**Background**

A supplier of drive parts to machine builders needs an AC servo motor with a holding brake, position feedback and one half of a jaw coupling already fitted. Its customers build the motor into machine-tool and robot axes, on mountings and cables that already exist.

**Goals**

- 22 N m continuously at stall, 4 kW at 3000 rpm and 64 N m for acceleration.
- With power off, the brake holds 35 N m.
- Absolute position of at least 500,000 counts a turn. Turns are still counted when the main supply is off.
- Shaft load of 1960 N across, 60 mm ahead of the flange face, and 500 N along. Bearing life of 20,000 h at a mean 1000 rpm.
- No backlash between shaft and coupling half at reversing peak torque.

**Constraints**

- Mounting: 174 mm square flange, pilot 114.3 mm and 3.2 mm high, four M12 screws on a 200 mm circle. Shaft end 35 mm in diameter, 79 mm long.
- Coupling: curved-jaw size 28, four jaws, 65 mm outside.
- Supply: three-phase 230 V, 18 A continuous and 52 A peak; 24 V for the brake; 5 V and a 6 V backup for feedback.
- Cables: shell size 22 four-pin power plug; plugs on 25 mm square flanges for brake (four contacts) and feedback (ten).
- At most 370 mm behind the flange face, 140 mm above the axis and 40 kg. Apart from the connectors and their seats, nothing stands outside the flange's outline.
- IP65 against coolant splash; still air up to 40 °C; class F insulation.
- 4,000 a year, at a works cost of €650 or less.
- The maker is an electric-motor works. Its press frees one piece a stroke, and its assembly line does no shimming or selective fitting.

---

**What the torque asks of the rotor**

The amplifier gives 18 A at stall, so the winding must make 22 / 18 = 1.22 N m per ampere. At 3000 rpm, 4 kW is 12.7 N m. Stall therefore sets the continuous heat, and 64 N m sets the saturation.

The 174 mm flange limits the diameter. I choose a stator bore of 107 mm, a rotor of 105.5 mm and a stack of 168 mm. The mean shear at the rotor surface is then 22 / (2π × 0.0528² × 0.168) = 7.5 kPa. Neodymium magnets at, say, 12 kPa would shorten the stack to about 105 mm. The length limit doesn't demand that, and the cost aim speaks against it, so I use ferrite.

Ferrite is weak, so the blocks stand like spokes between eight iron poles. Two magnet faces of 22.3 mm feed each pole, whose arc at the surface is 41.4 mm. Surface-mounted ferrite would have only the arc itself to work with.

Twelve tooth coils surround the rotor. Their ends stand only 14.7 mm out of the stack, because no coil crosses another as in a distributed winding. Each has 20 turns of three 1.25 mm wires: 18 A over 3.68 mm² is 4.9 A/mm². The winding needle keeps a 3.2 mm lane between neighbours, and copper fills an estimated 42% of the slot.

Heat sets the stack's length. With 148 mm and 23 turns of three 1.18 mm wires, I estimate 143 to 188 °C in the winding at stall in 40 °C air, depending on how well the stack conducts along its axis. Class F allows 155 °C. Twenty turns on 168 mm link 1.3% less flux, which ferrite wins back by running 7 K cooler. Each turn is 402 mm long instead of 362, so at 18 A the copper makes 20/23 × 402/362 × 3.28/3.68 = 0.86 of the heat, and the motor is 6% longer to shed it. Cooler copper also resists less, by a factor of 0.91. The highest rise, 148 K, becomes 148 × 0.86 / 1.06 × 0.91 = 109 K, or 149 °C.

Eight poles and twelve teeth cog every 15°. I split the rotor into four packs, each turned 3.75° from the last. Two opposed pairs of keyways and turning half the sheets over give all four steps from one lamination.

Each motor takes 336 stator and 336 rotor sheets of 0.5 mm electrical steel, or 1.34 million of each a year, so they are stamped. The rotor sheet would fit inside the stator's slug. But the press frees one piece a stroke, so the rotor gets its own strip.

**The stack is the body**

A case round the stator with 5 mm walls would take 10 mm from the stack's width and put another joint in the heat's way. I leave it out. The stack is an octagon 172 mm across flats, welded along its back and painted. Two 5 mm pins centre the aluminium brackets on it. One pin stands in a radial slot, so that aluminium can outgrow steel. Four M6 × 200 bolts clamp the three together. At 5 N m each pulls about 5 / (0.2 × 0.006) = 4.2 kN.

Both brackets are die-cast, which suits 4,000 a year. The front housing is sand-cast iron, in one piece with the flange. Pilot and bearing seat then have no joint between them, and the 80 mm seat grows much as the bearing does.

**Side load and the front bearing**

The bearings' middles lie 20 and 280.6 mm behind the flange face. With 1960 N acting 60 mm ahead of it, the front one carries 1960 × 340.6 / 260.6 = 2560 N, plus about 60 N of rotor weight. A 6208, rated near 30 kN, lasts (30 / 2.62)³ = 1500 million turns, or about 25,000 h at 1000 rpm. The 500 N along the shaft and 100 N of preload come to 0.23 of the side load, just too little to shorten that. A 6207, near 26 kN, would reach some 16,300 h and fail.

The front bearing also locates the shaft along its axis. A keeper plate with four M4 screws holds its outer ring, 125 N a screw at 500 N. The rear 6205 slides in a steel sleeve, preloaded by a wave washer.

The C45 shaft sees 1960 N × 65.4 mm at the end of its 35 mm diameter: 128 N m, or 30 MPa. The circlip groove, 37.5 mm at its root, has 27 MPa before its notch effect. Even a notch factor of 4 would bring neither place above about 122 MPa, and C45 bears some 250 MPa in reversed bending.

**A brake round the bearing**

Only 65 mm lie between the flange face and the winding. A brake placed behind the bearing would add about 22 mm. At 378 mm the motor would no longer fit, and it would carry over 1 kg more iron and shaft. So the brake's ring-shaped magnet surrounds the bearing boss, where there is free radius.

Eight springs of 135 N clamp a disc with two linings at a mean radius of 58 mm: 2 × 0.4 × 1080 × 0.058 = 50 N m. With the linings worn the springs give about 1020 N, and 35 N m then needs a friction of 0.30. The linings are bought for 0.4 or more.

The line may not shim, so the pieces' limits must set the gap. Spacers ±0.02, armature ±0.01, disc ±0.01 and two linings at ±0.02 add up to ±0.08 mm, which keeps the new gap between 0.17 and 0.33 mm.

**Feedback in the heat**

A magnet-and-chip encoder would be simpler, but at 17 bits it gives 131,072 counts. I use a glass disc with 1024 lines, each divided into 1024: 1,048,576 counts. Two more tracks make the position absolute. A small magnet on the encoder shaft is counted by latches that also run on the backup supply.

The disc can't sit on the motor shaft, because lengths from the front bearing add up to ±0.7 mm there. The encoder has its own two bearings, and a moulded cross slider drives it with 0.6 mm free at each face. Chips must be ordered for 125 °C, and the heat run must show that the boards stay below it.

**Coupling, connectors and seals**

A keyed hub would work loose under reversal, so the aluminium hub is slit and clamped by one M8 screw. At 30 N m the screw pulls 30 / (0.2 × 0.008) = 18.8 kN. Counted cautiously, it holds 0.15 × 18,750 × 0.035 = 98 N m.

Power enters on a riser of the rear bracket, the brake's supply on the front housing, and feedback through the moulded rear cover. A lip seal runs on the shaft. O-rings seal the housing and cover, flat gaskets the receptacles, and varnish, sealant and paint the stack.

**Putting it together**

The stator is wound, impregnated and bolted between its brackets. The rotor is balanced before its magnets are magnetised. Bearing, keeper and brake go into the front housing, which slides over the shaft. The brake's spline meshes by hand about 2 mm before the bearing starts to press on. A sleeve through the seal bore then pushes the inner ring home, and the circlip goes in the same way. A jig guides the rotor into the stator against the magnets' pull.

For service, four screws free the cover, and its harness has a loop so that it lifts clear of the plug. Four more free the encoder, which must be aligned to the poles again. The brake can be reached only by taking off the front housing.

**Check against the brief**

- 22 N m at stall in 40 °C air: to be tested. My winding estimates run from 118 to 149 °C, depending on how well the stack conducts along its axis, and class F allows 155 °C. Those 6 K are less than such estimates can promise, so a heat run at stall must prove it before release. If it fails, the motor needs derating in warm air, for which the brief leaves no room, and the 40 kg allow no longer stack. Stronger magnets, with fewer turns of thicker wire, would then have to cut the heat. Wire and slot liners are ordered to class F; the resin and the brake coil must be too.
- 4 kW and 64 N m within the supply's limits: to be tested. I expect about 28% torque ripple at the peak, where the teeth saturate.
- Brake holding 35 N m: met by calculation, 50 N m new and 47 N m worn. Release is to be tested: hot, at low voltage and worn, I estimate 1130 N of pull against 1020 N. The spline leaves about 0.5° of play.
- Feedback: met, 1,048,576 counts, with turns kept on the backup.
- Shaft loads and life: met for fatigue, about 25,000 h. How long the grease lasts in a hot motor is to be tested.
- No backlash at the coupling half: met, about 98 N m before slip against 64 N m at the peak.
- Mounting, coupling size and plugs: met. The brake coil is wound for 24 V, and the boards take 5 V and the 6 V backup.
- Length 356 mm, height 125 mm over the receptacles, body inside the flange's outline: met.
- Mass below 40 kg: not shown. The pieces come to 39.4 kg, and resin, leads and paint add about 0.3 kg. That leaves 0.3 kg, too little to trust to a guess. The first motors must be weighed, and if they are too heavy, the front housing's walls must become thinner.
- IP65: to be tested. The 35 × 90 × 8 seal is made to order, which is the price of reaching the circlip from the front.
- No shimming or selective fitting: met. The pieces' limits set the brake's gap, and the cross slider's 1.2 mm of play in all covers the ±0.7 mm at the encoder.
- €650: not costed. Ferrite, the missing case, die-cast brackets and stamped sheets serve it, but pieces and labour must be priced before release.

design.py (build123d, millimetres) builds the pieces and their assembly, and ends with product, the parts list, where each made piece names the folder of its shop programs. Its other words: bodies: what moves as one, the first standing still; joins: how the copies of a body hold; joints: a tree, each at 0 in the pose drawn; flexible: thin and springy; stops: copies that meet at the end of a range; springs: their two ends; cables: drawn only; order: each copy with the way it comes from, and how far; show: about six seconds of the product at work; stands: false if it is held, hung or bolted down; mounted: what a wall, door or bench holds; part_of: the larger machine; in_place: wound, tied or threaded where it sits; yearly: how many are made in a year; spec: the ratings, loads, sizes and flows of such a product; drives: what moves each axis; tools: tool points with their payload; tolerances: datums, sizes and fits that matter, by piece. Part 1 of 3:

FILE: design.py
"""AC servo motor, 4 kW at 3000 rpm, 22 N m at stall, with holding brake, optical encoder and one hub of a jaw coupling.

Pieces are built about the motor's axis: z runs rearward and y points up. A "station" is a distance behind the flange face.
"""

import math
from functools import cache

from build123d import *


# ---- Flange and brake housing; flange, pilot and holes are those of the 174 servo frame
FLANGE = 174
FLANGE_CLIP_D = 230
FLANGE_T, FLANGE_BACK_R = 11, 3
FLANGE_EDGE, FLANGE_EDGE_ANGLE = 2, 35  # the cast edge falls away toward the face
PILOT_D, PILOT_H, PILOT_CHAMFER = 114.3, 3.2, 0.8
MOUNT_PCD, MOUNT_D = 200, 13.5  # for M12
MOUNT_SPOT_D, MOUNT_SPOT_Z = 21, 9.5  # for washers ISO 7092
SPOT_EDGE_R = 1  # rounds the spot faces' rims, where a hand holds the flange
GATE_W, GATE_H = 44, 7  # the gate, milled flush with the flange's lower edge
FACE_SCREW_PCD, FACE_SCREW_ANGLE = 180, 60.7
HOUSING_L, HOUSING_DRAFT, HOUSING_EAR, ROOT_BLEND = 54, 3, 53.5, 2
HOUSING_BORE, HOUSING_FLOOR = 153, 14
SPIGOT_D, SPIGOT_L = 160, 4
FRONT_BOSS_D = 98
SEAL_D, SEAL_W = 90, 8
PAD, PAD_Z, PAD_TOP, PAD_EDGE = 26, 37, 94, 0.3
WELL_DEPTH, LEAD_HOLE_D = 14, 6  # the well under the receptacle keeps the leads' slack from the brake
LIFT_X, LIFT_Z, LIFT_R, LIFT_MOUTH_D = 51, 20, 9.5, 9
LIFT_DEPTH, LIFT_LEAD = 14.5, 18  # for eye bolts DIN 580 M8, whose shank is 13 long
SAND_STOCK, DIE_STOCK = 2, 0.5

# ---- Fits and fasteners
LEAD_IN, SMALL_LEAD_IN = 0.5, 0.3
SPIGOT_PLAY, ENCODER_PILOT_PLAY = 0.09, 0.04  # off the diameter
SHRINK_FIT, GLUE_PLAY = 0.055, 0.025
CORD, GLAND_W, GLAND_H = 1.5, 2.1, 1.15  # O-rings and their recesses
PITCH = {2: 0.4, 3: 0.5, 4: 0.7, 5: 0.8, 6: 1, 8: 1.25}
CLEARANCE = {3: 3.4, 4: 4.5, 5: 5.5, 6: 6.6, 8: 9}
CAP_HEAD = {4: (7, 3), 5: (8.5, 4), 6: (10, 5), 8: (13, 6)}  # ISO 4762: head, key
BUTTON_HEAD = {5: (9.5, 2.75, 3)}  # ISO 7380: head, height, key
PAN_HEAD = {2: (4, 1.6), 2.9: (5.5, 2.4), 3: (5.6, 2.4)}  # ISO 7045 and 7049: head, height
WASHER, LOCK_WASHER = (9, 4.3, 0.8), (8, 4.3, 0.5)  # M4: ISO 7089, and DIN 6797 A pressed flat
COUNTERBORE_D, FACE_SCREW_SINK = 11, 6.5
DRILL_POINT = 140

# ---- Body
BODY_HALF, BODY_CORNER_R = 86, 3  # half the octagon across flats
FRONT_L, FRONT_HALF, FRONT_EAR, FRONT_EDGE = 26, 86.4, 50.5, 1.5
STACK_L, SHEET = 168, 0.5  # stacks are gauged under pressure, and made up to the nearest sheet: +-0.25
REAR_L = 45
DIE_DRAFT, CORE_DRAFT = 1, 2
BRACKET_ROOM_HALF, FRONT_WEB, FRONT_LEAD = 81, 6, 21
TIE_PCD, TIE_ANGLE, TIE_BOSS_D, TIE_SINK, TIE_DEPTH = 166, 22.5, 14, 27, 16
PIN_PCD, PIN_D, PIN_BOSS_D, PIN_OUT, PIN_HOLE_DEPTH = 163, 5, 9, 7, 8
PIN_PILOT_D, PIN_PILOT_DEPTH = 4.9, 8.7
PIN_SLOT_L = 5.4  # the second pin stands in a radial slot, so the aluminium can outgrow the stack
FRONT_Z = HOUSING_L
STACK_Z = FRONT_Z + FRONT_L
REAR_Z = STACK_Z + STACK_L
COVER_Z = REAR_Z + REAR_L
SHEETS = round(STACK_L / SHEET)
LABEL, LABEL_Z, LABEL_T, LABEL_R = (51, 46), 194, 0.2, 2
CAUTION, CAUTION_Z = (20, 14), 37

# ---- Rear bracket
RISER, RISER_Z, RISER_TOP, RISER_DRAFT = 42, 22.5, 104.5, 1.5
RISER_BORE, RISER_BORE_R, LIFT_RELIEF, LIFT_RELIEF_D = 32.5, 11.5, (36.5, 72.5), 14  # cored
REAR_WALL, REAR_BOSS_D, REAR_BOSS_Z = 4, 70, 23
SLEEVE_D, SLEEVE_FIT, SLEEVE_CLOSES = 58, 0.09, 0.03  # steel seat of the rear bearing, still tight at 120 C; its bore closes as it is shrunk in
PLATFORM_D, PLATFORM_H = 92, 2.5  # carries the encoder and centres the cover
RIB_T, RIB_Z, POST_D, POST_Z = 3.5, 34, 8, 31
EARTH_R, EARTH_ANGLE, EARTH_WAY = 48, 115, 60
TERMINAL_T, TERMINAL_REACH = 0.8, 12
SENSOR_HOLE_R, SENSOR_HOLE_D, SENSOR_LEAD_D = 40, 7, 1.5  # passes the thermistor's plug
TIE_POCKET_D, TIE_HOLE_D = 12.5, 7.9  # cored, at their mouths

# ---- Stator: 12 tooth coils. Warm, it gives 22 N m at 18 A, 64 N m at 52 A, and 4 kW at 3000 rpm on 230 V and 11 A.
TEETH, STATOR_BORE = 12, 107
TOOTH_W, TOOTH_NECK, TOOTH_ROOT, TIP_R, SLOT_MOUTH = 14.5, 56.6, 72.5, 55, 5
COIL_FROM, COIL_TO, NEEDLE_LANE = 57.2, 72.2, 3.2  # the winding needle runs between the coils; copper fills 42% of the slot
LINER_T, LINER_OUT = 0.25, 3  # it stands out of the stack for the creepage
WEDGE_W, WEDGE_T, BLADE_T, BLADE_TO = 13, 1.8, 1.2, 74.5
FORMER_T, FORMER_H, FORMER_WALL, CAP_H, CAP_R = 2, 15, 1.8, 4.5, 1.5  # the wire bends over a rounded cap on each tooth
LINER_L, COIL_EYE_L = STACK_L + 2 * LINER_OUT, STACK_L + 2 * CAP_H

# ---- Rotor: 8 ferrite spokes between crowned poles, in four packs, each a quarter of the cogging's pitch on from the last.
# Cogging is under 1% of the stall torque. The torque ripples by 3% at half of it, by 6% at all of it, and by 28% at the peak, where the teeth saturate.
POLES, ROTOR_D, CROWN_R, ROTOR_SEAT_D = 8, 105.5, 42, 48
PACKS = 4
PACK_L, PACK_SHEETS, STEP = STACK_L / PACKS, SHEETS // PACKS, 360 / math.lcm(TEETH, POLES) / PACKS
MAGNET_W, MAGNET_FROM, MAGNET_TO, MAGNET_PLAY = 14, 28.5, 50.8, 0.05
MAGNET_L = PACK_L - 0.3
MAGNET_MOUTH, HUB_RING_R, BRIDGE_W = 10, 26.5, 1
ROD_PCD, ROD_HOLE = 80, 6.2
ROD_SLOT = ROD_PCD / 2 * math.radians(STEP)  # between its centres, so that a rod passes all four packs
END_PLATE_D, END_PLATE_T, BALANCE_PCD = 100, 6, 86
KEY_W, KEY_H, KEY_L, KEY_DEPTH = 8, 7, 25, 4  # DIN 6885
KEYWAY_W, KEYWAY_DEPTH, KEYWAY_CUTTER_D = 6, 3, 32  # for the packs' tabs, in opposed pairs that keep the shaft in balance
KEYWAY_ANGLES = (90, STEP)  # each pair takes one pack face down and one face up, so one lamination gives all four steps
ROTOR_BORE, TAB_W, TAB_TIP = ROTOR_SEAT_D + 0.04, KEYWAY_W - 0.06, ROTOR_SEAT_D / 2 - KEYWAY_DEPTH + 0.5

# ---- Shaft and bearings (bore, outside, width)
SHAFT_D, SHAFT_OUT, SHAFT_CHAMFER = 35, 79, 1.2
CENTRE_D, CENTRE_PILOT, CENTRE_DEPTH = 7, 3, 7  # 60 degree centre holes
FRONT_BEARING, FRONT_BEARING_Z, FRONT_SHOULDER_D = (40, 80, 18), 11, 72  # 6208
REAR_BEARING, REAR_SHOULDER_D = (25, 52, 15), 31  # 6205
JOURNAL_FIT, JOURNAL_Z = 0.01, 5.4  # k5
GUIDE_D = 39.9  # the front bearing slides over it, so the brake's spline meshes by hand 2 mm before the press begins
CLIP_T, CLIP_GROOVE_D, CLIP_GROOVE_W = 1.75, 37.5, 1.85  # DIN 471
COLLAR_D = 56
WAVE_OD, WAVE_ID, WAVE_T, WAVE_H = 51.6, 43.5, 0.6, 2.4  # as fitted; 3.9 high when free
KEEPER_D, KEEPER_T, KEEPER_PCD, KEEPER_PINCH, KEEPER_DEPTH = 97, 3, 88, 0.2, 10.5  # the pinch outlasts the bearing's width, 0/-0.12
KEEPER_Z = FRONT_BEARING_Z + FRONT_BEARING[2]
WAVE_SEAT = 42.5  # in the rear bracket
REAR_BEARING_Z = REAR_Z + WAVE_SEAT - WAVE_H - REAR_BEARING[2]
SHAFT_END = REAR_BEARING_Z + REAR_BEARING[2]
ROTOR_Z = STACK_Z - END_PLATE_T
ROTOR_SEAT_END = REAR_Z + END_PLATE_T + 2

# ---- Brake: 8 springs of 135 N on two linings at radius 58 hold 50 N m at a friction of 0.4, and 35 N m down to 0.28.
# The gap is 0.17 to 0.33 when new, and may wear to 0.5: there, at 100 C and 21.6 V, the magnet pulls 1130 N against 1020 N.
BRAKE_D, BRAKE_BORE, MAGNET_BODY_L, BRAKE_GAP = 149, 98.2, 27, 0.25
GROOVE_ID, GROOVE_OD, GROOVE_DEPTH = 110, 129, 22
POLE_BORE, POLE_LIP_T = 84, 4  # widens the inner pole, behind the keeper's screws
NOTCH_W, NOTCH_DEPTH = 6, 8  # for the leads
BRAKE_PCD, SPRING_ANGLE, SPACER_ANGLE, BODY_SCREW_ANGLE = 139, 11.25, 33.75, 78.75
SPRINGS, POCKET_D, POCKET_DEPTH = 8, 8, 20
SPRING_D, SPRING_WIRE, SPRING_COILS, SPRING_FREE = 7.6, 1.5, 8, 25
ARMATURE_T, ARMATURE_BORE, PLATE_T, PLATE_BORE = 5.8, 82, 4.8, 90
DISC_D, DISC_T, LINING_ID, LINING_T = 128, 1.8, 104, 2
SPACER_D, SPACER_BORE, SPACER_EDGE, SPACER_SLOT, HEAD_SLOT = 8, 5.3, 0.2, 8.3, 10
SPLINE_MODULE, SPLINE_TEETH, SPLINE_PLAY, SPLINE_EDGE = 2, 34, 0.15, 4
BRAKE_HUB_Z, BRAKE_HUB_L = 30, 28
BODY_SCREW_DEPTH, PLATE_SCREW_DEPTH = 9.3, 10
POLE_Z = HOUSING_FLOOR + MAGNET_BODY_L
ARMATURE_Z = POLE_Z + BRAKE_GAP
DISC_Z = ARMATURE_Z + ARMATURE_T + LINING_T
PLATE_Z = DISC_Z + DISC_T + LINING_T
SPRING_L = POCKET_DEPTH + BRAKE_GAP
SPACER_L = PLATE_Z - POLE_Z

# ---- Encoder; heights are from its seat on the rear bracket
ENCODER_Z = COVER_Z + PLATFORM_H
ENCODER_D, ENCODER_T, ENCODER_PCD, ENCODER_EAR_D = 64, 5, 76, 10
ENCODER_PILOT_D, ENCODER_PILOT_H, ENCODER_RECESS_D = 44, 3, 37
ENCODER_BEARING, ENCODER_BEARING_Z, ENCODER_SHOULDER_D = (8, 16, 5), 2.5, 14  # 688
ENCODER_SPACER = (15.9, 13.5, 3.1)  # outside, bore, length; between the outer rings
ENCODER_WAVE = (15.6, 12.8, 0.2, 0.9)  # as fitted; 1.6 high when free, it pushes the outer rings apart with 20 N
ENCODER_BOSS_D, ENCODER_BOSS_H, ENCODER_NOSE_D, ENCODER_HEAD_D = 23, 18, 10, 25
DRIVE_SLOT_W, DRIVE_SLOT_H = 4, 4.2
SLIDER_D, SLIDER_T, TONGUE_L, TONGUE_H, RAIL_W = 9, 2, 24, 4, 2
FINGER_T, FINGER_SLIT, FINGER_PAD_R, FINGER_PAD_PITCH = 0.9, 0.8, 0.6, 21.5
FINGER_BEND = 0.15  # drawn free: each finger holds its rail to the slot's flank with 6 N, and follows wear
SLIDER_PLAY = 0.6  # at each face; the lengths from the front bearing to the encoder add up to +-0.7
SLIDER_Z = SHAFT_END + SLIDER_PLAY
ENCODER_HEAD_Z = SLIDER_Z + SLIDER_T + SLIDER_PLAY - ENCODER_Z
ENCODER_WAVE_Z = ENCODER_BEARING_Z + ENCODER_BEARING[2]
ENCODER_SPACER_Z = ENCODER_WAVE_Z + ENCODER_WAVE[3]
DISC_HUB_Z = ENCODER_SPACER_Z + ENCODER_SPACER[2] + ENCODER_BEARING[2]
CODE_Z, CODE_D, CODE_BORE, CODE_T, TRACK_R = 20.3, 39, 14, 1.5, 17
CODE_PLAY = 0.2  # the disc is centred on its tracks within this play before its glue sets
DISC_HUB_D, DISC_HUB_FLANGE_T, DISC_HUB_TOP, ENCODER_SHAFT_END = 22, 1.5, 23.5, 22
TURN_MAGNET_D, TURN_MAGNET_T = 7.95, 2.5  # two latches on the main board count its turns, also on the battery
BOARD_T, DETECTOR_Z, DETECTOR_POST_D = 1.6, 16.4, 5
DETECTOR_OUTLINE = [(13, -19.5), (21, -19.5), (27.5, -10.5), (27.5, 10.5), (21, 19.5), (13, 19.5)]
DETECTOR_SCREWS, DETECTOR_HOLE = [(18, -16), (18, 16)], 2.7  # beside the disc, with play to set the detector on its signals
STACKER = (23, 8.8)  # the header between the boards
RING_D, RING_H, RING_WALL, RING_PCD, RING_ANGLE, RING_BOSS_D = 65, 24, 2, 57, 60, 7
LED_ARM_W, LED_ARM_T, LED_D, LED_FLANGE_D, LED_SEAT_DEPTH, LED_PITCH = 8, 2.5, 4.7, 5.4, 0.5, 2.54  # TO-46
MAIN_BOARD_D, MAIN_BOARD_Z = 65, ENCODER_T + RING_H
SIGNAL_PLUG, SIGNAL_PLUG_H, SIGNAL_PLUG_OUT = (0, -27.5), 4.4, 5  # JST GH, side entry, as mated
SENSOR_PLUG, SENSOR_PLUG_H = (0, 24), 7.3  # JST GH, top entry, as mated

# ---- Rear cover
COVER_RIM_H, COVER_WALL, COVER_DRAFT = 10, 2.5, 1
DOME_H, COVER_PCD, COVER_BOSS_D, COVER_RIB_T = 54, 116, 9, 1.5
COVER_INSIDE_R, COVER_ROOT_R = COVER_WALL / 2, 0.6  # under the deck: at the rim and the dome, and at ribs and bosses
COVER_POST_D, COVER_PILOT_D, COVER_PILOT_DEPTH = 6, 2.4, 8
COVER_RECEPTACLE = (0, -20)

# ---- Receptacles. Power: MIL-DTL-5015 shell 22, thread 1 3/8-18. Brake and encoder: 25 mm square flange.
POWER_FLANGE, POWER_FLANGE_T, POWER_HOLES, POWER_SHELL_D, POWER_SHELL_H = 41.3, 2.5, 31.75, 34.9, 17
POWER_BARREL_D, POWER_BARREL_L, POWER_PINS, POWER_CUP_L = 31.5, 11, 11, 6
SIGNAL_FLANGE, SIGNAL_FLANGE_T, SIGNAL_HOLES, SIGNAL_SHELL_D, SIGNAL_SHELL_H = 25, 2, 18.4, 14.6, 6.5
SIGNAL_MOUTH_D, SIGNAL_FLATS, SIGNAL_STUD_D, SIGNAL_STUDS = 13.6, 13.5, 1.6, 15.2
SIGNAL_BARREL_D, SIGNAL_BARREL_L, SIGNAL_PINS, SIGNAL_CUP_L, SIGNAL_HOLE_D = 12, 5, 3.4, 3, 12.5
GASKET_T, RECEPTACLE_DEPTH = 0.65, 6.5  # the gaskets are 0.8 thick, and squeezed by a fifth

# ---- Coupling hub: curved-jaw size 28, bore 35 H7
HUB_D, HUB_L, HUB_FROM, HUB_TURN, HUB_SLIT = 65, 35, 42, -16, 2
JAWS, JAW_H, JAW_ID, JAW_EDGE, JAW_ROOT_R, JAW_CLEAR = 4, 16.5, 37, 0.7, 1, 0.05
JAW_OUTER_ANGLE, JAW_INNER_ANGLE, JAW_FLANK_R = 16.8, 11.5, 14  # half angles
CLAMP_R, CLAMP_SEAT, CLAMP_NOTCH_W = 24.5, 6.5, 14

AXIS_H = FLANGE / 2
UP = (Align.CENTER, Align.CENTER, Align.MIN)
DOWN = (Align.CENTER, Align.CENTER, Align.MAX)
OUTWARD = (Align.MIN, Align.CENTER)


# ================================================================ Shared geometry
def tan(degrees):
    return math.tan(math.radians(degrees))


def polar(radius, degrees):
    return radius * math.cos(math.radians(degrees)), radius * math.sin(math.radians(degrees))


def turn(point, degrees):
    c, s = polar(1, degrees)
    return point[0] * c - point[1] * s, point[0] * s + point[1] * c


def bolt_circle(diameter, count, start=0):
    return [polar(diameter / 2, start + 360 * k / count) for k in range(count)]


def square(pitch):
    return bolt_circle(pitch * math.sqrt(2), 4, 45)


def facing_up(x, y, z):
    """A plane on top of the motor, whose normal points up."""
    return Plane((x, y, z), x_dir=(1, 0, 0), z_dir=(0, 1, 0))


def facing_front(z):
    """A plane across the axis, whose normal points to the shaft's tip."""
    return Plane((0, 0, z), x_dir=(1, 0, 0), z_dir=(0, 0, -1))


def rounded_polygon(corners):
    """A sketch through (x, y) or (x, y, radius) corners, counterclockwise."""
    with BuildSketch() as outline:
        Polygon(*[c[:2] for c in corners], align=None)
        for x, y, radius in (c for c in corners if len(c) == 3):
            fillet(outline.vertices().sort_by_distance((x, y, 0))[0], radius)
    return outline.sketch


def revolved(profile):
    """A solid of revolution through corners (r, z) or (r, z, fillet)."""
    with BuildPart() as body:
        with BuildSketch(Plane.XZ):
            add(rounded_polygon(profile))
        revolve(axis=Axis.Z)
    return body.part


def tube(outside, bore, length):
    with BuildPart() as ring:
        with BuildSketch():
            Circle(outside / 2)
            Circle(bore / 2, mode=Mode.SUBTRACT)
        extrude(amount=length)
    return ring.part


def octagon(half, radius):
    return rounded_polygon([(*turn((half, half * tan(22.5)), 45 * k), radius) for k in range(8)])


def eared_octagon(half, ear, radius, ear_radius):
    """The octagon with one ear beside every second flat, for the face screws."""
    corner = half * tan(22.5)
    quarter = [((half, corner), radius), ((ear, half + corner - ear), 3), ((ear, half), ear_radius)]
    return rounded_polygon([(*turn(p, 90 * k), r) for k in range(4) for p, r in quarter])


def drill_point(d):
    return d / 2 / tan(DRILL_POINT / 2)


def tap_drill(d):
    return round(d - PITCH[d] + 0.01, 1)


def drilled_depth(d, depth):
    """Depth of the full core hole under a thread."""
    return depth + 1.6 * PITCH[d]


@cache
def tapped_hole(d, depth):
    """A blind tapped hole from z = 0 down."""
    core, deep = tap_drill(d), drilled_depth(d, depth)
    return revolved([(0, 1), (d / 2, 1), (d / 2, -depth), (core / 2, -depth), (core / 2, -deep), (0, -deep - drill_point(core))])


@cache
def pin_hole():
    """A reamed blind hole with its lead-in, from z = 0 down."""
    r, core, deep = PIN_D / 2, PIN_PILOT_D / 2, PIN_PILOT_DEPTH
    return revolved([(0, 0), (r + SMALL_LEAD_IN, 0), (r, -SMALL_LEAD_IN), (r, -PIN_HOLE_DEPTH), (core, -PIN_HOLE_DEPTH), (core, -deep), (0, -deep - drill_point(2 * core))])


@cache
def pin_slot():
    """A blind slot along x, from z = 0 down."""
    with BuildPart() as slot:
        with BuildSketch():
            SlotOverall(PIN_SLOT_L, PIN_D)
        extrude(amount=-PIN_HOLE_DEPTH)
    return slot.part


@cache
def eye_hole():
    """The thread for an eye bolt, with its chamfer, from z = 0 down."""
    with BuildPart() as hole:
        add(tapped_hole(8, LIFT_DEPTH))
        add(revolved([(0, 1), (LIFT_MOUTH_D / 2 + 1, 1), (0, -LIFT_MOUTH_D / 2)]))
    return hole.part


@cache
def core_pin(d, depth, draft=3):
    """A cast lead for a drill, from z = 0 down."""
    return revolved([(0, 0), (d / 2, 0), (d / 2 - depth * tan(draft), -depth), (0, -depth)])


def on_face(points, z, front=False):
    """Places for holes that enter a face at z from the rear, or from the front."""
    return [Location((x, y, z), (180 if front else 0, 0, 0)) for x, y in points]


MOUNT_HOLES = bolt_circle(MOUNT_PCD, 4, 45)
FACE_SCREWS = bolt_circle(FACE_SCREW_PCD, 4, FACE_SCREW_ANGLE)
TIE_BOLTS = bolt_circle(TIE_PCD, 4, TIE_ANGLE)
STACK_PINS = bolt_circle(PIN_PCD, 2)
KEEPER_SCREWS = bolt_circle(KEEPER_PCD, 4, 45)
BODY_SCREWS = bolt_circle(BRAKE_PCD, 4, BODY_SCREW_ANGLE)
SPACERS = bolt_circle(BRAKE_PCD, 4, SPACER_ANGLE)
SPRING_POCKETS = bolt_circle(BRAKE_PCD, SPRINGS, SPRING_ANGLE)
ROD_CLEAR = bolt_circle(ROD_PCD, POLES // 2, 180 / POLES)
ROD_TAPPED = bolt_circle(ROD_PCD, POLES // 2, -180 / POLES)
BALANCE_HOLES = bolt_circle(BALANCE_PCD, POLES)
ENCODER_SCREWS = bolt_circle(ENCODER_PCD, 4, 45)
COVER_SCREWS = bolt_circle(COVER_PCD, 4, 45)
RING_SCREWS = bolt_circle(RING_PCD, 3, RING_ANGLE)
EARTH_STUD = polar(EARTH_R, EARTH_ANGLE)
FACE_SCREW_DEPTH, M4_DEPTH = 14.5, 8.5
FRONT_LIFT_TOP = FLANGE / 2 - (LIFT_Z - FLANGE_EDGE) * tan(HOUSING_DRAFT)
REAR_LIFT_TOP = BODY_HALF - RISER_Z * tan(DIE_DRAFT)
# The eye bolts stand square to the drafted faces, so their collars bear all round
FRONT_EYE = Plane((-LIFT_X, FRONT_LIFT_TOP, LIFT_Z), x_dir=(1, 0, 0), z_dir=(0, 1, tan(HOUSING_DRAFT)))
REAR_EYE = Plane((LIFT_X, REAR_LIFT_TOP, RISER_Z), x_dir=(1, 0, 0), z_dir=(0, 1, tan(DIE_DRAFT)))
BRAKE_LEAD_Z = PAD_Z - SIGNAL_PINS / 2


def gland(d, z, way):
    """Profile of an O-ring's recess at the mouth of a bore d in the face at z; way: +1 or -1, into the piece."""
    r = d / 2
    return [(r + GLAND_W, z), (r + GLAND_W, z + way * GLAND_H), (r + 0.3, z + way * GLAND_H), (r, z + way * (GLAND_H + 0.3))]


# ================================================================ Brake housing
def housing_body():
    """The casting without the connector pad."""
    seal_z, boss_z, top = SEAL_W - PILOT_H, KEEPER_Z + SAND_STOCK, HOUSING_L + SPIGOT_L + SAND_STOCK
    wall, boss, front = HOUSING_BORE / 2 - SAND_STOCK, FRONT_BOSS_D / 2 + SAND_STOCK, -PILOT_H - SAND_STOCK
    floor, neck = HOUSING_FLOOR + SAND_STOCK, FRONT_SHOULDER_D / 2 - SAND_STOCK - 1
    with BuildSketch() as flange:
        Rectangle(FLANGE, FLANGE)
        Circle(FLANGE_CLIP_D / 2, mode=Mode.INTERSECT)
        fillet(flange.vertices(), 6)
    with BuildPart() as envelope:
        with BuildSketch(Plane.XY.offset(FLANGE_EDGE)):
            Rectangle(FLANGE, FLANGE)
        extrude(amount=HOUSING_L, taper=HOUSING_DRAFT)
    with BuildPart() as lifting_boss:
        with BuildSketch(Plane.XZ.offset(-FLANGE / 2)):
            add(rounded_polygon([(-LIFT_X - LIFT_R - 0.7, FLANGE_T - 2 * FLANGE_BACK_R), (-30, FLANGE_T - 2 * FLANGE_BACK_R), (-30, LIFT_Z + LIFT_R), (-LIFT_X - LIFT_R + 0.3, LIFT_Z + LIFT_R, LIFT_R)]))
        extrude(amount=30)
        add(envelope.part, mode=Mode.INTERSECT)
    with BuildPart() as root:  # blends the body into the flange's back
        with BuildSketch(Plane.XY.offset(FLANGE_T - 0.5)):
            add(eared_octagon(FLANGE / 2 + ROOT_BLEND, HOUSING_EAR + ROOT_BLEND, 5 + ROOT_BLEND, 7 + ROOT_BLEND))
        extrude(amount=2 * ROOT_BLEND, taper=40)
        extrude(root.faces().sort_by(Axis.Z)[0], amount=2 * FLANGE_BACK_R, taper=-HOUSING_DRAFT)
        add(envelope.part, mode=Mode.INTERSECT)
    with BuildPart() as body:
        with BuildSketch(Plane.XY.offset(FLANGE_EDGE)):
            add(flange.sketch)
        extrude(amount=FLANGE_T - FLANGE_EDGE, taper=HOUSING_DRAFT)
        fillet(body.faces().sort_by(Axis.Z)[-1].edges(), FLANGE_BACK_R)
        with BuildSketch(facing_front(FLANGE_EDGE)):
            add(flange.sketch)
        extrude(amount=FLANGE_EDGE + SAND_STOCK, taper=FLANGE_EDGE_ANGLE)
        with BuildSketch(Plane.XY.offset(FLANGE_EDGE)):
            add(eared_octagon(FLANGE / 2, HOUSING_EAR, 5, 7))
        extrude(amount=HOUSING_L + SAND_STOCK - FLANGE_EDGE, taper=HOUSING_DRAFT)
        add([root.part, lifting_boss.part])
        with BuildSketch(Plane.XY.offset(FLANGE_EDGE)):
            with Locations((0, -FLANGE / 2)):
                Rectangle(GATE_W, 3, align=(Align.CENTER, Align.MIN))
        extrude(amount=GATE_H)
        add(revolved([(0, front), (PILOT_D / 2 + SAND_STOCK, front), (PILOT_D / 2 + 2 * SAND_STOCK + 1, -1), (0, -1)]))  # pilot
        add(revolved([(0, HOUSING_L), (SPIGOT_D / 2 + SAND_STOCK + 1, HOUSING_L), (SPIGOT_D / 2 + SAND_STOCK, top), (0, top)]))  # spigot
        with BuildSketch(Plane.XZ):  # the room for the brake, round the bearing boss
            add(rounded_polygon([(0, front), (SEAL_D / 2 - SAND_STOCK, front), (SEAL_D / 2 - SAND_STOCK - 0.5, FLANGE_EDGE, 3), (neck, FLANGE_EDGE),
                                 (neck + 1, seal_z + 2), (FRONT_BEARING[1] / 2 - SAND_STOCK, boss_z, 2), (boss, boss_z, 2), (boss + 0.6, floor, 3), (wall - 1.6, floor, 3), (wall, top), (0, top)]))
        revolve(axis=Axis.Z, mode=Mode.SUBTRACT)
    return body.part


@cache
def housing_casting():
    with BuildPart() as casting:
        add(housing_body())
        with BuildSketch(facing_up(0, FLANGE / 2 - 5, PAD_Z)):
            RectangleRounded(PAD + 0.6, PAD + 0.6, 3.5)
        extrude(amount=PAD_TOP + SAND_STOCK - FLANGE / 2 + 5, taper=2)
        foot = casting.edges().filter_by(lambda e: abs(e.center().X) < PAD / 2 + 1 and abs(e.center().Z - PAD_Z) < PAD / 2 + 1 and 83 < e.center().Y < FLANGE / 2)
        fillet(foot, 2)
    return casting.part


def housing_rear_profile():
    """Spigot and rear face, from the bore outward."""
    r, top = (SPIGOT_D - SPIGOT_PLAY) / 2, HOUSING_L + SPIGOT_L
    return [(r - LEAD_IN, top), (r, top - LEAD_IN), (r, HOUSING_L)]


def housing_bearing_profile():
    r, top = FRONT_BEARING[1] / 2, KEEPER_Z - KEEPER_PINCH
    return [(r + LEAD_IN, top), (r, top - LEAD_IN), (r, FRONT_BEARING_Z), (FRONT_SHOULDER_D / 2, FRONT_BEARING_Z)]


def housing_pilot_profile():
    return [(PILOT_D / 2 - PILOT_CHAMFER, -PILOT_H), (PILOT_D / 2, PILOT_CHAMFER - PILOT_H), (PILOT_D / 2, 0)]


def housing_seal_profile():
    return [(SEAL_D / 2 + 0.4, -PILOT_H), (SEAL_D / 2, 1 - PILOT_H), (SEAL_D / 2, SEAL_W - PILOT_H), (FRONT_SHOULDER_D / 2, SEAL_W - PILOT_H)]


def spot_face():
    """The washer's seat behind a mounting hole, with its rounded rim and the room above it."""
    r, rim, hole = MOUNT_SPOT_D / 2, MOUNT_SPOT_D / 2 + SPOT_EDGE_R, MOUNT_D / 2
    with BuildPart() as spot:
        with BuildSketch(Plane.XZ):
            with BuildLine():
                Polyline((rim, FLANGE_T), (rim, HOUSING_L), (0, HOUSING_L), (0, MOUNT_SPOT_Z - hole - SMALL_LEAD_IN), (hole + SMALL_LEAD_IN, MOUNT_SPOT_Z), (r, MOUNT_SPOT_Z), (r, FLANGE_T - SPOT_EDGE_R))
                RadiusArc((r, FLANGE_T - SPOT_EDGE_R), (rim, FLANGE_T), SPOT_EDGE_R)
            make_face()
        revolve(axis=Axis.Z)
    return spot.part


def make_brake_housing():
    far, top, boss_top = FLANGE, HOUSING_L + SPIGOT_L, KEEPER_Z - KEEPER_PINCH
    with BuildPart() as housing:
        add(housing_casting())
        add(revolved([(0, -10), (far, -10), (far, 0), *housing_pilot_profile()[::-1], *housing_seal_profile(), *housing_bearing_profile()[::-1],
                      (FRONT_BOSS_D / 2, boss_top), (FRONT_BOSS_D / 2, HOUSING_FLOOR), (HOUSING_BORE / 2, HOUSING_FLOOR), (HOUSING_BORE / 2, top),
                      *housing_rear_profile(), (far, HOUSING_L), (far, top + 10), (0, top + 10)]), mode=Mode.SUBTRACT)
        with Locations(facing_front(0)):
            with Locations(*MOUNT_HOLES):
                CounterSinkHole(MOUNT_D / 2, MOUNT_D / 2 + LEAD_IN, FLANGE_T + 1, 90)
        with Locations(*on_face(MOUNT_HOLES, 0)):
            add(spot_face(), mode=Mode.SUBTRACT)
        with Locations(*on_face(FACE_SCREWS, 0, front=True)):
            CounterBoreHole(CLEARANCE[6] / 2, COUNTERBORE_D / 2, FACE_SCREW_SINK, top)
            CounterSinkHole(COUNTERBORE_D / 2, COUNTERBORE_D / 2 + SMALL_LEAD_IN, 1, 90)
        with Locations(*on_face(KEEPER_SCREWS, boss_top)):
            add(tapped_hole(4, KEEPER_DEPTH), mode=Mode.SUBTRACT)
        with Locations(*on_face(BODY_SCREWS, HOUSING_FLOOR)):
            add(tapped_hole(5, BODY_SCREW_DEPTH), mode=Mode.SUBTRACT)
        with Locations(facing_up(0, PAD_TOP, PAD_Z)):
            Box(2 * PAD, 2 * PAD, 5, align=UP, mode=Mode.SUBTRACT)
            Cylinder(SIGNAL_HOLE_D / 2, WELL_DEPTH, align=DOWN, mode=Mode.SUBTRACT)
            with GridLocations(SIGNAL_HOLES, SIGNAL_HOLES, 2, 2):
                add(tapped_hole(3, RECEPTACLE_DEPTH), mode=Mode.SUBTRACT)
        chamfer(housing.faces().sort_by(Axis.Y)[-1].outer_wire().edges(), PAD_EDGE)
        with Locations(facing_up(0, PAD_TOP, BRAKE_LEAD_Z)):
            Cylinder(LEAD_HOLE_D / 2, PAD_TOP - HOUSING_BORE / 2 + 2, align=DOWN, mode=Mode.SUBTRACT)
        with Locations(FRONT_EYE):
            add(eye_hole(), mode=Mode.SUBTRACT)
    return housing.part


# ================================================================ Brackets
def bracket_room(z, length):
    """The room for the winding's end, with the bosses of bolts and pins; it narrows from z over length, which may be negative."""
    with BuildSketch() as section:
        add(octagon(BRACKET_ROOM_HALF, 6))
        with Locations(*TIE_BOLTS):
            Circle(TIE_BOSS_D / 2, mode=Mode.SUBTRACT)
        with Locations(*STACK_PINS):
            Circle(PIN_BOSS_D / 2, mode=Mode.SUBTRACT)
        roots = section.vertices().filter_by(lambda v: any(math.dist((v.X, v.Y), p) < TIE_BOSS_D / 2 + 0.1 for p in TIE_BOLTS + STACK_PINS))
        fillet(roots.filter_by(lambda v: max(turn((v.X, v.Y), 45 * k)[0] for k in range(8)) > BRACKET_ROOM_HALF - 0.01), 3)
    with BuildPart() as room:
        with BuildSketch(Plane.XY.offset(z) if length > 0 else facing_front(z)):
            add(section.sketch if length > 0 else section.sketch.mirror(Plane.XZ))
        extrude(amount=abs(length), taper=CORE_DRAFT)
        fillet(room.faces().sort_by(Axis.Z)[-1 if length > 0 else 0].edges(), 1.2)
    return room.part


FRONT_BORE = 2 * (BRACKET_ROOM_HALF - 8)  # behind the spigot's seat


@cache
def front_bracket_casting():
    outline, top = eared_octagon(FRONT_HALF, FRONT_EAR, BODY_CORNER_R + 0.4, 4), FRONT_L + DIE_STOCK
    seat = SPIGOT_D / 2 - DIE_STOCK
    with BuildPart() as casting:
        with BuildSketch(Plane.XY.offset(FRONT_EDGE)):
            add(outline)
        extrude(amount=top - FRONT_EDGE, taper=DIE_DRAFT)
        with BuildSketch(facing_front(FRONT_EDGE)):
            add(outline.mirror(Plane.XZ))
        extrude(amount=FRONT_EDGE + DIE_STOCK, taper=40)
        add(bracket_room(top, FRONT_WEB + 1 - top), mode=Mode.SUBTRACT)
        add(revolved([(0, -DIE_STOCK), (seat, -DIE_STOCK), (seat - 0.3, SPIGOT_L, 0.8), (FRONT_BORE / 2, SPIGOT_L), (FRONT_BORE / 2, FRONT_WEB + 2), (0, FRONT_WEB + 2)]), mode=Mode.SUBTRACT)
        with Locations(*on_face(FACE_SCREWS, -DIE_STOCK, front=True), *on_face(TIE_BOLTS, top)):
            add(core_pin(4.8, FRONT_LEAD, CORE_DRAFT), mode=Mode.SUBTRACT)
    return casting.part


def front_seat_profile():
    return [*gland(SPIGOT_D, 0, 1), (SPIGOT_D / 2, SPIGOT_L + 0.5), (FRONT_BORE / 2 + 2.5, SPIGOT_L + 0.5), (FRONT_BORE / 2 + 2.5, FRONT_WEB + 2)]


def make_front_bracket():
    with BuildPart() as bracket:
        add(front_bracket_casting())
        with Locations(Plane.XY.offset(FRONT_L), facing_front(0)):
            Box(2 * FLANGE, 2 * FLANGE, 2, align=UP, mode=Mode.SUBTRACT)
        add(revolved([(0, 0), *front_seat_profile(), (0, FRONT_WEB + 2)]), mode=Mode.SUBTRACT)
        with Locations(*on_face(FACE_SCREWS, 0, front=True)):
            add(tapped_hole(6, FACE_SCREW_DEPTH), mode=Mode.SUBTRACT)
        with Locations(*on_face(TIE_BOLTS, FRONT_L)):
            add(tapped_hole(6, TIE_DEPTH), mode=Mode.SUBTRACT)
        for place, seat in zip(on_face(STACK_PINS, FRONT_L), (pin_hole(), pin_slot())):
            add(place * seat, mode=Mode.SUBTRACT)
    return bracket.part


@cache
def rear_bracket_outside():
    """The rear bracket's outer body, with riser, lifting boss and platform."""
    top, half = REAR_L + DIE_STOCK, BODY_HALF + DIE_STOCK * tan(DIE_DRAFT)
    with BuildPart() as envelope:
        with BuildSketch(Plane.XY.offset(-DIE_STOCK)):
            Rectangle(2 * half, 2 * half)
        extrude(amount=top + DIE_STOCK, taper=DIE_DRAFT)
    with BuildPart() as lifting_boss:
        with BuildSketch(facing_up(LIFT_X - 9, BODY_HALF - 28, RISER_Z)):
            SlotCenterToCenter(18, 2 * LIFT_R + 1.4)
        extrude(amount=30, taper=RISER_DRAFT)
        add(envelope.part, mode=Mode.INTERSECT)
    with BuildPart() as body:
        with BuildSketch(Plane.XY.offset(-DIE_STOCK)):
            add(octagon(half, BODY_CORNER_R))
        extrude(amount=top + DIE_STOCK, taper=DIE_DRAFT)
        add(lifting_boss.part)
        with BuildSketch(facing_up(0, BODY_HALF - 2, RISER_Z)):
            RectangleRounded(RISER + 0.3, RISER + 0.3, 4)
        extrude(amount=RISER_TOP + DIE_STOCK - BODY_HALF + 2, taper=RISER_DRAFT)
        foot = body.edges().filter_by(lambda e: abs(e.center().X) < RISER / 2 + 1 and abs(e.center().Z - RISER_Z) < RISER / 2 + 1 and 84 < e.center().Y < BODY_HALF + 1)
        fillet(foot, 1.2)
        add(revolved([(0, top), (PLATFORM_D / 2 + 2, top), (PLATFORM_D / 2 + DIE_STOCK, top + PLATFORM_H), (0, top + PLATFORM_H)]))
    return body.part


@cache
def riser_passage():
    with BuildPart() as passage:
        with BuildSketch(facing_up(0, BRACKET_ROOM_HALF - 3.5, RISER_Z)):
            RectangleRounded(RISER_BORE, RISER_BORE, RISER_BORE_R)
        extrude(amount=RISER_TOP + DIE_STOCK - BRACKET_ROOM_HALF + 3.5, taper=-RISER_DRAFT)
    return passage.part


def lifting_lead():
    with BuildPart() as lead:
        with Locations(facing_up(LIFT_X, REAR_LIFT_TOP + 0.3, RISER_Z)):
            add(core_pin(6.6, LIFT_LEAD, CORE_DRAFT))
    return lead.part


@cache
def rear_bracket_casting():
    wall, top, bore = REAR_L - REAR_WALL, REAR_L + DIE_STOCK, SLEEVE_D / 2 - DIE_STOCK
    pilot = ENCODER_PILOT_D / 2 - DIE_STOCK
    with BuildPart() as casting:
        add(rear_bracket_outside())
        add(bracket_room(-DIE_STOCK, wall + DIE_STOCK), mode=Mode.SUBTRACT)
        with BuildSketch(facing_front(wall + 1)):
            Circle(REAR_BOSS_D / 2 + 0.4)
        extrude(amount=wall + 1 - REAR_BOSS_Z, taper=CORE_DRAFT)
        with BuildSketch(facing_front(wall + 1)):
            with PolarLocations(REAR_BOSS_D / 2 - 2, 4, 45):
                Rectangle(BRACKET_ROOM_HALF - REAR_BOSS_D / 2 + 3, RIB_T + 0.5, align=OUTWARD)
        extrude(amount=wall + 1 - RIB_Z, taper=3)
        with Locations(*[Location((x, y, wall + 1)) for x, y in (*ENCODER_SCREWS, *COVER_SCREWS, EARTH_STUD)]):
            Cone(POST_D / 2, POST_D / 2 + 0.6, wall + 1 - POST_Z, align=DOWN)
        fillet(casting.edges().filter_by(lambda e: abs(e.center().Z - wall) < 0.01 and e.bounding_box().size.Z < 0.01 and math.hypot((e @ 0.5).X, (e @ 0.5).Y) < 68), 1)
        add(revolved([(0, REAR_BOSS_Z), (bore, REAR_BOSS_Z), (bore - 0.5, WAVE_SEAT - DIE_STOCK, 0.8), (pilot - 0.3, WAVE_SEAT - DIE_STOCK), (pilot, top + PLATFORM_H), (0, top + PLATFORM_H)]), mode=Mode.SUBTRACT)
        add(riser_passage(), mode=Mode.SUBTRACT)
        with Locations(*on_face(TIE_BOLTS, top)):
            add(core_pin(TIE_POCKET_D, TIE_SINK + DIE_STOCK, 1.6), mode=Mode.SUBTRACT)
        with Locations(*on_face(TIE_BOLTS, -DIE_STOCK, front=True)):
            add(core_pin(TIE_HOLE_D, REAR_L - TIE_SINK + 1, CORE_DRAFT), mode=Mode.SUBTRACT)
        with Locations(*on_face(ENCODER_SCREWS, top + PLATFORM_H), *on_face(COVER_SCREWS, top), *on_face([EARTH_STUD], POST_Z, front=True)):
            add(core_pin(3, 8), mode=Mode.SUBTRACT)
        add(lifting_lead(), mode=Mode.SUBTRACT)
        with Locations(*on_face([LIFT_RELIEF], -DIE_STOCK, front=True)):
            add(core_pin(LIFT_RELIEF_D, RISER_Z + LIFT_R + 2, 1.6), mode=Mode.SUBTRACT)
    return casting.part


def rear_bearing_profile():
    r, pilot, top = SLEEVE_D / 2, ENCODER_PILOT_D / 2, REAR_L + PLATFORM_H
    return [(r + 1, REAR_BOSS_Z), (r, REAR_BOSS_Z + 1), (r, WAVE_SEAT), (pilot, WAVE_SEAT), (pilot, top)]


def platform_profile():
    r, top = PLATFORM_D / 2, REAR_L + PLATFORM_H
    return [(r - LEAD_IN, top), (r, top - LEAD_IN), (r, REAR_L)]


def make_rear_bracket():
    top = REAR_L + PLATFORM_H
    with BuildPart() as bracket:
        add(rear_bracket_casting())
        with Locations(facing_front(0)):
            Box(2 * FLANGE, 2 * FLANGE, 2, align=UP, mode=Mode.SUBTRACT)
        add(revolved([(0, REAR_BOSS_Z), *rear_bearing_profile(), *platform_profile(), (FLANGE, REAR_L), (FLANGE, top + 2), (0, top + 2)]), mode=Mode.SUBTRACT)
        for place, seat in zip(on_face(STACK_PINS, 0, front=True), (pin_hole(), pin_slot())):
            add(place * seat, mode=Mode.SUBTRACT)
        with Locations(*on_face(ENCODER_SCREWS, top), *on_face(COVER_SCREWS, REAR_L), *on_face([EARTH_STUD], POST_Z, front=True)):
            add(tapped_hole(4, M4_DEPTH), mode=Mode.SUBTRACT)
        with Locations((0, SENSOR_HOLE_R, top)):
            Cylinder(SENSOR_HOLE_D / 2, PLATFORM_H + REAR_WALL + 1, align=DOWN, mode=Mode.SUBTRACT)
        with Locations(facing_up(0, RISER_TOP, RISER_Z)):
            Box(2 * RISER, 2 * RISER, 2, align=UP, mode=Mode.SUBTRACT)
            with GridLocations(POWER_HOLES, POWER_HOLES, 2, 2):
                add(tapped_hole(3, RECEPTACLE_DEPTH), mode=Mode.SUBTRACT)
        with Locations(REAR_EYE):
            add(eye_hole(), mode=Mode.SUBTRACT)
    return bracket.part


SLEEVE_OD, SLEEVE_BORE, SLEEVE_L = SLEEVE_D + SLEEVE_FIT, REAR_BEARING[1] + SLEEVE_CLOSES, WAVE_SEAT - REAR_BOSS_Z


def make_bearing_sleeve():
    """The bearing enters at z = 0."""
    r, bore = SLEEVE_OD / 2, SLEEVE_BORE / 2
    with BuildPart() as sleeve:
        with BuildSketch(Plane.XZ):
            Polygon((bore + 2 * LEAD_IN, 0), (r, 0), (r, SLEEVE_L - LEAD_IN), (r - LEAD_IN, SLEEVE_L), (bore, SLEEVE_L), (bore, 2 * LEAD_IN), align=None)
        revolve(axis=Axis.Z)
    return sleeve.part


# ================================================================ Stator
HALF_PITCH = 180 / TEETH


def slot_wall():
    """One side of the slot that lies along x, from its mouth to the middle of its bottom."""
    flank = [turn((x, -TOOTH_W / 2), HALF_PITCH) for x in (TOOTH_NECK, TOOTH_ROOT)]
    return [(TIP_R, SLOT_MOUTH / 2), *flank, (TOOTH_ROOT / math.cos(math.radians(HALF_PITCH)), 0)]


def slot_corners():
    side = [(STATOR_BORE / 2 - 1, SLOT_MOUTH / 2), *slot_wall()]
    return [(x, -y) for x, y in side] + side[-2::-1]


def make_stator_lamination():
    slot = rounded_polygon(slot_corners())
    with BuildPart() as lamination:
        with BuildSketch():
            add(octagon(BODY_HALF, BODY_CORNER_R))
            Circle(STATOR_BORE / 2, mode=Mode.SUBTRACT)
            with PolarLocations(0, TEETH, HALF_PITCH):
                add(slot, mode=Mode.SUBTRACT)
            with Locations(*TIE_BOLTS):
                Circle(CLEARANCE[6] / 2, mode=Mode.SUBTRACT)
            with Locations(*STACK_PINS):
                Circle(PIN_D / 2, mode=Mode.SUBTRACT)
        extrude(amount=SHEET)
    return lamination.part


@cache
def cap_hollows():
    """They core out the caps on the teeth, from the side that lies on the stack."""
    with BuildPart() as hollows:
        with BuildSketch():
            with PolarLocations((COIL_FROM + COIL_TO) / 2, TEETH):
                RectangleRounded(COIL_TO - COIL_FROM - 1, TOOTH_W - 2 * FORMER_T, 1)
        extrude(amount=CAP_H - FORMER_T, taper=2)
    return hollows.part

def make_coil_former():
    """Insulates one end of the stack, and holds the coils' ends between its walls."""
    inner, rise = TOOTH_NECK - FORMER_WALL, FORMER_H - FORMER_T
    with BuildPart() as tooth:
        with BuildSketch(Plane.YZ.offset(inner)):
            half = TOOTH_W / 2
            add(rounded_polygon([(-half, 0), (half, 0), (half - CAP_H * tan(1), CAP_H, CAP_R), (CAP_H * tan(1) - half, CAP_H, CAP_R)]))
        extrude(amount=TOOTH_ROOT + FORMER_WALL / 2 - inner)
        with BuildSketch(Plane.XY.offset(FORMER_T)):
            with Locations((inner, 0)):
                Rectangle(FORMER_WALL, TOOTH_W - 1, align=OUTWARD)
        extrude(amount=rise, taper=1)
    with BuildPart() as former:
        with BuildSketch():
            RegularPolygon(TOOTH_ROOT + FORMER_WALL, TEETH, major_radius=False, rotation=HALF_PITCH)
        extrude(amount=FORMER_H, taper=0.7)
        with BuildSketch():
            RegularPolygon(TOOTH_ROOT, TEETH, major_radius=False, rotation=HALF_PITCH)
        extrude(amount=FORMER_H, taper=-0.7, mode=Mode.SUBTRACT)
        with PolarLocations(0, TEETH):
            add(tooth.part)
        add(cap_hollows(), mode=Mode.SUBTRACT)
    return former.part


def make_slot_liner():
    """Its lips wrap under the teeth's shoes."""
    side = slot_wall()
    with BuildPart() as liner:
        with BuildSketch():
            Polygon(*[(x, -y) for x, y in side], *side[-2::-1], align=None)
            offset(amount=-LINER_T, kind=Kind.INTERSECTION, mode=Mode.SUBTRACT)
            with Locations((TIP_R, 0)):
                Rectangle(2, SLOT_MOUTH + LINER_T, mode=Mode.SUBTRACT)  # open at the mouth
        extrude(amount=LINER_L)
    return liner.part


def lip_point(y):
    """On the inside of the liner's lip, y from the slot's middle."""
    (x0, y0), (x1, y1) = slot_wall()[:2]
    slope = (x1 - x0) / (y1 - y0)
    return x0 + slope * (y - y0) + LINER_T * math.hypot(1, slope), y


WEDGE_FOOT = lip_point(SLOT_MOUTH / 2 + 0.8)
WEDGE_TOP = WEDGE_FOOT[0] + WEDGE_T


def make_slot_wedge():
    """Its head shuts the slot on the liner's lips, and its blade stands between the two phases."""
    side = [WEDGE_FOOT, lip_point(WEDGE_W / 2), (WEDGE_TOP, WEDGE_W / 2), (WEDGE_TOP, BLADE_T / 2, 0.5), (BLADE_TO, BLADE_T / 2 - (BLADE_TO - WEDGE_TOP) * tan(0.6))]
    with BuildPart() as wedge:
        with BuildSketch():
            add(rounded_polygon([(x, -y, *radius) for x, y, *radius in side] + side[::-1]))
        extrude(amount=COIL_EYE_L)
        lean = (BLADE_TO - WEDGE_TOP) * tan(10)
        with BuildSketch(Plane.XZ):  # the blade's ends slope, and lead it in between the coils
            for end, way in ((0, 1), (COIL_EYE_L, -1)):
                Polygon(*[(WEDGE_TOP, end), (BLADE_TO, end), (BLADE_TO, end + way * lean)][::way], align=None)
        extrude(amount=WEDGE_W, both=True, mode=Mode.SUBTRACT)
    return wedge.part


def coil_build(x):
    """Thickness of a coil's side at x from the axis."""
    return x * tan(HALF_PITCH) - NEEDLE_LANE / 2 / math.cos(math.radians(HALF_PITCH)) - TOOTH_W / 2 - LINER_T


def make_stator_coil():
    """20 turns of three 1.25 mm wires, laid in nested layers round the tooth that lies along x."""
    eye_w = TOOTH_W + 2 * LINER_T
    with BuildPart() as coil:
        for x in (COIL_FROM, COIL_TO):
            with BuildSketch(Plane.YZ.offset(x)):
                RectangleRounded(eye_w + 2 * coil_build(x), COIL_EYE_L + 2 * coil_build(COIL_TO), coil_build(x) + CAP_R)
        loft(ruled=True)
        with BuildSketch(Plane.YZ):
            RectangleRounded(eye_w, COIL_EYE_L, CAP_R)
        extrude(amount=FLANGE, mode=Mode.SUBTRACT)
    return coil.part


def make_stack_pin():
    with BuildPart() as pin:
        Cylinder(PIN_D / 2 - 0.01, STACK_L + 2 * PIN_OUT, align=UP)
        chamfer(pin.edges().filter_by(GeomType.CIRCLE), LEAD_IN)
    return pin.part


def make_thermistor():
    with BuildPart() as bead:
        Box(3, 8, 2, align=UP)
        fillet(bead.edges().filter_by(Axis.Z), 1)
    return bead.part


def label(size):
    with BuildPart() as film:
        with BuildSketch():
            RectangleRounded(*size, LABEL_R)
        extrude(amount=LABEL_T)
    return film.part


def make_rating_label():
    return label(LABEL)


def make_caution_label():
    return label(CAUTION)


# ================================================================ Shaft and rotor
def shaft_front_profile(stock=0):
    """From the tip to the collar; stock is left on the ground diameters."""
    r, journal, seat = SHAFT_D / 2 + stock, (FRONT_BEARING[0] + JOURNAL_FIT) / 2 + stock, (ROTOR_SEAT_D + SHRINK_FIT) / 2 + stock
    guide, groove, collar, hub_end = GUIDE_D / 2 + stock, FRONT_BEARING_Z - CLIP_GROOVE_W, COLLAR_D / 2, BRAKE_HUB_Z + BRAKE_HUB_L
    return [(SHAFT_D / 2 - SHAFT_CHAMFER, -SHAFT_OUT), (r, SHAFT_CHAMFER + stock - SHAFT_OUT), (r, JOURNAL_Z), (guide - stock - LEAD_IN, JOURNAL_Z), (guide, JOURNAL_Z + LEAD_IN + stock),
            (guide, groove), (journal, FRONT_BEARING_Z), (journal, KEEPER_Z), (seat - stock - LEAD_IN, KEEPER_Z), (seat, KEEPER_Z + LEAD_IN + stock), (seat, hub_end), (collar - LEAD_IN, hub_end), (collar, hub_end + LEAD_IN)]


def shaft_rear_profile(stock=0):
    """From the rear end to the collar."""
    journal, seat, collar = (REAR_BEARING[0] + JOURNAL_FIT) / 2 + stock, (ROTOR_SEAT_D - GLUE_PLAY) / 2 + stock, COLLAR_D / 2
    return [(journal - stock - LEAD_IN, SHAFT_END), (journal, SHAFT_END - LEAD_IN - stock), (journal, REAR_BEARING_Z), (REAR_SHOULDER_D / 2, REAR_BEARING_Z), (REAR_SHOULDER_D / 2, ROTOR_SEAT_END),
            (seat - stock - 1, ROTOR_SEAT_END), (seat, ROTOR_SEAT_END - 1 - stock), (seat, ROTOR_Z), (collar - LEAD_IN, ROTOR_Z), (collar, ROTOR_Z - LEAD_IN)]


KEY_Z = BRAKE_HUB_Z + BRAKE_HUB_L / 2
KEYWAY_CUTTER_R = (ROTOR_SEAT_D + KEYWAY_CUTTER_D) / 2 - KEYWAY_DEPTH


def make_shaft():
    cone = (CENTRE_D - CENTRE_PILOT) / 2 / tan(30)
    centre = revolved([(0, 0), (CENTRE_D / 2, 0), (CENTRE_PILOT / 2, -cone), (CENTRE_PILOT / 2, -CENTRE_DEPTH), (0, -CENTRE_DEPTH - drill_point(CENTRE_PILOT))])
    groove = tube(COLLAR_D, CLIP_GROOVE_D, CLIP_GROOVE_W)
    with BuildPart() as shaft:
        add(revolved([(0, -SHAFT_OUT), *shaft_front_profile(), *shaft_rear_profile()[::-1], (0, SHAFT_END)]))
        with Locations(facing_front(-SHAFT_OUT), Plane.XY.offset(SHAFT_END)):
            add(centre, mode=Mode.SUBTRACT)
        with Locations((0, 0, FRONT_BEARING_Z - CLIP_GROOVE_W)):
            add(groove, mode=Mode.SUBTRACT)
        with BuildSketch(Plane.YZ.offset(ROTOR_SEAT_D / 2 - KEY_DEPTH)):  # keyway of the brake hub
            with Locations((0, KEY_Z)):
                SlotOverall(KEY_L, KEY_W, rotation=90)
        extrude(amount=KEY_DEPTH + 1, mode=Mode.SUBTRACT)
        for angle in KEYWAY_ANGLES:  # keyways of the packs, which run out in the collar
            with BuildSketch(Plane.XZ.rotated((0, 0, angle))):
                with Locations(*[(side * KEYWAY_CUTTER_R, (STACK_Z + ROTOR_SEAT_END) / 2) for side in (-1, 1)]):
                    SlotCenterToCenter(ROTOR_SEAT_END - STACK_Z, KEYWAY_CUTTER_D, rotation=90)
            extrude(amount=KEYWAY_W / 2, both=True, mode=Mode.SUBTRACT)
        with Locations((0, 0, SHAFT_END)):  # drives the encoder
            Box(DRIVE_SLOT_W, COLLAR_D, DRIVE_SLOT_H, align=DOWN, mode=Mode.SUBTRACT)
    return shaft.part


def magnet_window():
    """The window along x for one row of magnets, with the air pockets that leave each pole on a thin bridge."""
    half, inner, outer = MAGNET_W / 2 + MAGNET_PLAY, MAGNET_FROM - MAGNET_PLAY, MAGNET_TO + MAGNET_PLAY
    bridge = [turn((x, -BRIDGE_W / 2), 180 / POLES) for x in (HUB_RING_R + 0.5, HUB_RING_R + 3)]
    side = [(inner, 2), (HUB_RING_R, 3), *bridge, (inner + 2.5, half), (outer, half), (outer, MAGNET_MOUTH / 2), (ROTOR_D / 2 + 1, MAGNET_MOUTH / 2)]
    return [(x, -y) for x, y in side] + side[::-1]


def rotor_bore():
    """The lamination's bore with the two tabs that enter the shaft's keyways."""
    with BuildSketch() as bore:
        Circle(ROTOR_BORE / 2)
        with PolarLocations(TAB_TIP, 2):
            Rectangle(KEYWAY_W, TAB_W, align=OUTWARD, mode=Mode.SUBTRACT)
    return bore.sketch


CROWN_CENTRES = bolt_circle(ROTOR_D - 2 * CROWN_R, POLES, STEP + 180 / POLES)


def make_rotor_lamination():
    """The poles stand one step off the tabs."""
    window = rounded_polygon(magnet_window())
    with BuildPart() as lamination:
        with BuildSketch():
            with Locations(*CROWN_CENTRES):
                Circle(CROWN_R)
            add(rotor_bore(), mode=Mode.SUBTRACT)
            with PolarLocations(0, POLES, STEP):
                add(window, mode=Mode.SUBTRACT)
            with PolarLocations(ROD_PCD / 2, POLES, 180 / POLES):
                SlotCenterToCenter(ROD_SLOT, ROD_HOLE, rotation=90, mode=Mode.SUBTRACT)
        extrude(amount=SHEET)
    return lamination.part


def make_rotor_magnet():
    with BuildPart() as magnet:
        Box(MAGNET_TO - MAGNET_FROM, MAGNET_W, MAGNET_L)
    return magnet.part


def make_rotor_end_plate():
    """Non-magnetic. The rods enter from either end in turn, so both plates are alike. Eight more threads take the balancing screws."""
    with BuildPart() as plate:
        Cylinder(END_PLATE_D / 2, END_PLATE_T, align=UP)
        with Locations((0, 0, END_PLATE_T)):
            CounterSinkHole(ROTOR_SEAT_D / 2, ROTOR_SEAT_D / 2 + LEAD_IN, END_PLATE_T, 90)
            with Locations(*ROD_CLEAR):
                Hole(CLEARANCE[6] / 2)
            with Locations(*ROD_TAPPED, *BALANCE_HOLES):
                Hole(6 / 2)
    return plate.part


def make_keeper_plate():
    with BuildPart() as plate:
        with BuildSketch():
            Circle(KEEPER_D / 2)
            Circle(FRONT_SHOULDER_D / 2, mode=Mode.SUBTRACT)
            with Locations(*KEEPER_SCREWS):
                Circle(CLEARANCE[4] / 2, mode=Mode.SUBTRACT)
        extrude(amount=KEEPER_T)
    return plate.part


# ================================================================ Brake
def make_magnet_body():
    r, bore, top = BRAKE_D / 2, BRAKE_BORE / 2, MAGNET_BODY_L
    groove = tube(GROOVE_OD, GROOVE_ID, GROOVE_DEPTH)
    with BuildPart() as body:
        add(revolved([(bore + LEAD_IN, 0), (r - LEAD_IN, 0), (r, LEAD_IN), (r, top), (POLE_BORE / 2, top), (POLE_BORE / 2, top - POLE_LIP_T), (bore, top - POLE_LIP_T), (bore, LEAD_IN)]))
        with Locations((0, 0, top - GROOVE_DEPTH)):
            add(groove, mode=Mode.SUBTRACT)
        with Locations((0, BRAKE_PCD / 2, top)):
            Box(NOTCH_W, BRAKE_D - GROOVE_OD, NOTCH_DEPTH, align=DOWN, mode=Mode.SUBTRACT)
        with Locations(*on_face(SPRING_POCKETS, top)):
            Cylinder(POCKET_D / 2, POCKET_DEPTH, align=DOWN, mode=Mode.SUBTRACT)
        with Locations(*on_face(BODY_SCREWS, top)):
            Hole(CLEARANCE[5] / 2)
        with Locations(*on_face(SPACERS, top)):
            add(tapped_hole(5, PLATE_SCREW_DEPTH), mode=Mode.SUBTRACT)
    return body.part


def make_brake_coil():
    """16 nested layers of 35 turns of 0.53 mm wire, 16.3 ohms, in a wrap of 0.15 that insulates them from the magnet body."""
    return tube(GROOVE_OD - 0.2, GROOVE_ID + 0.2, GROOVE_DEPTH - 0.3)


def make_brake_spring():
    return tube(SPRING_D, SPRING_D - 2 * SPRING_WIRE, SPRING_L)
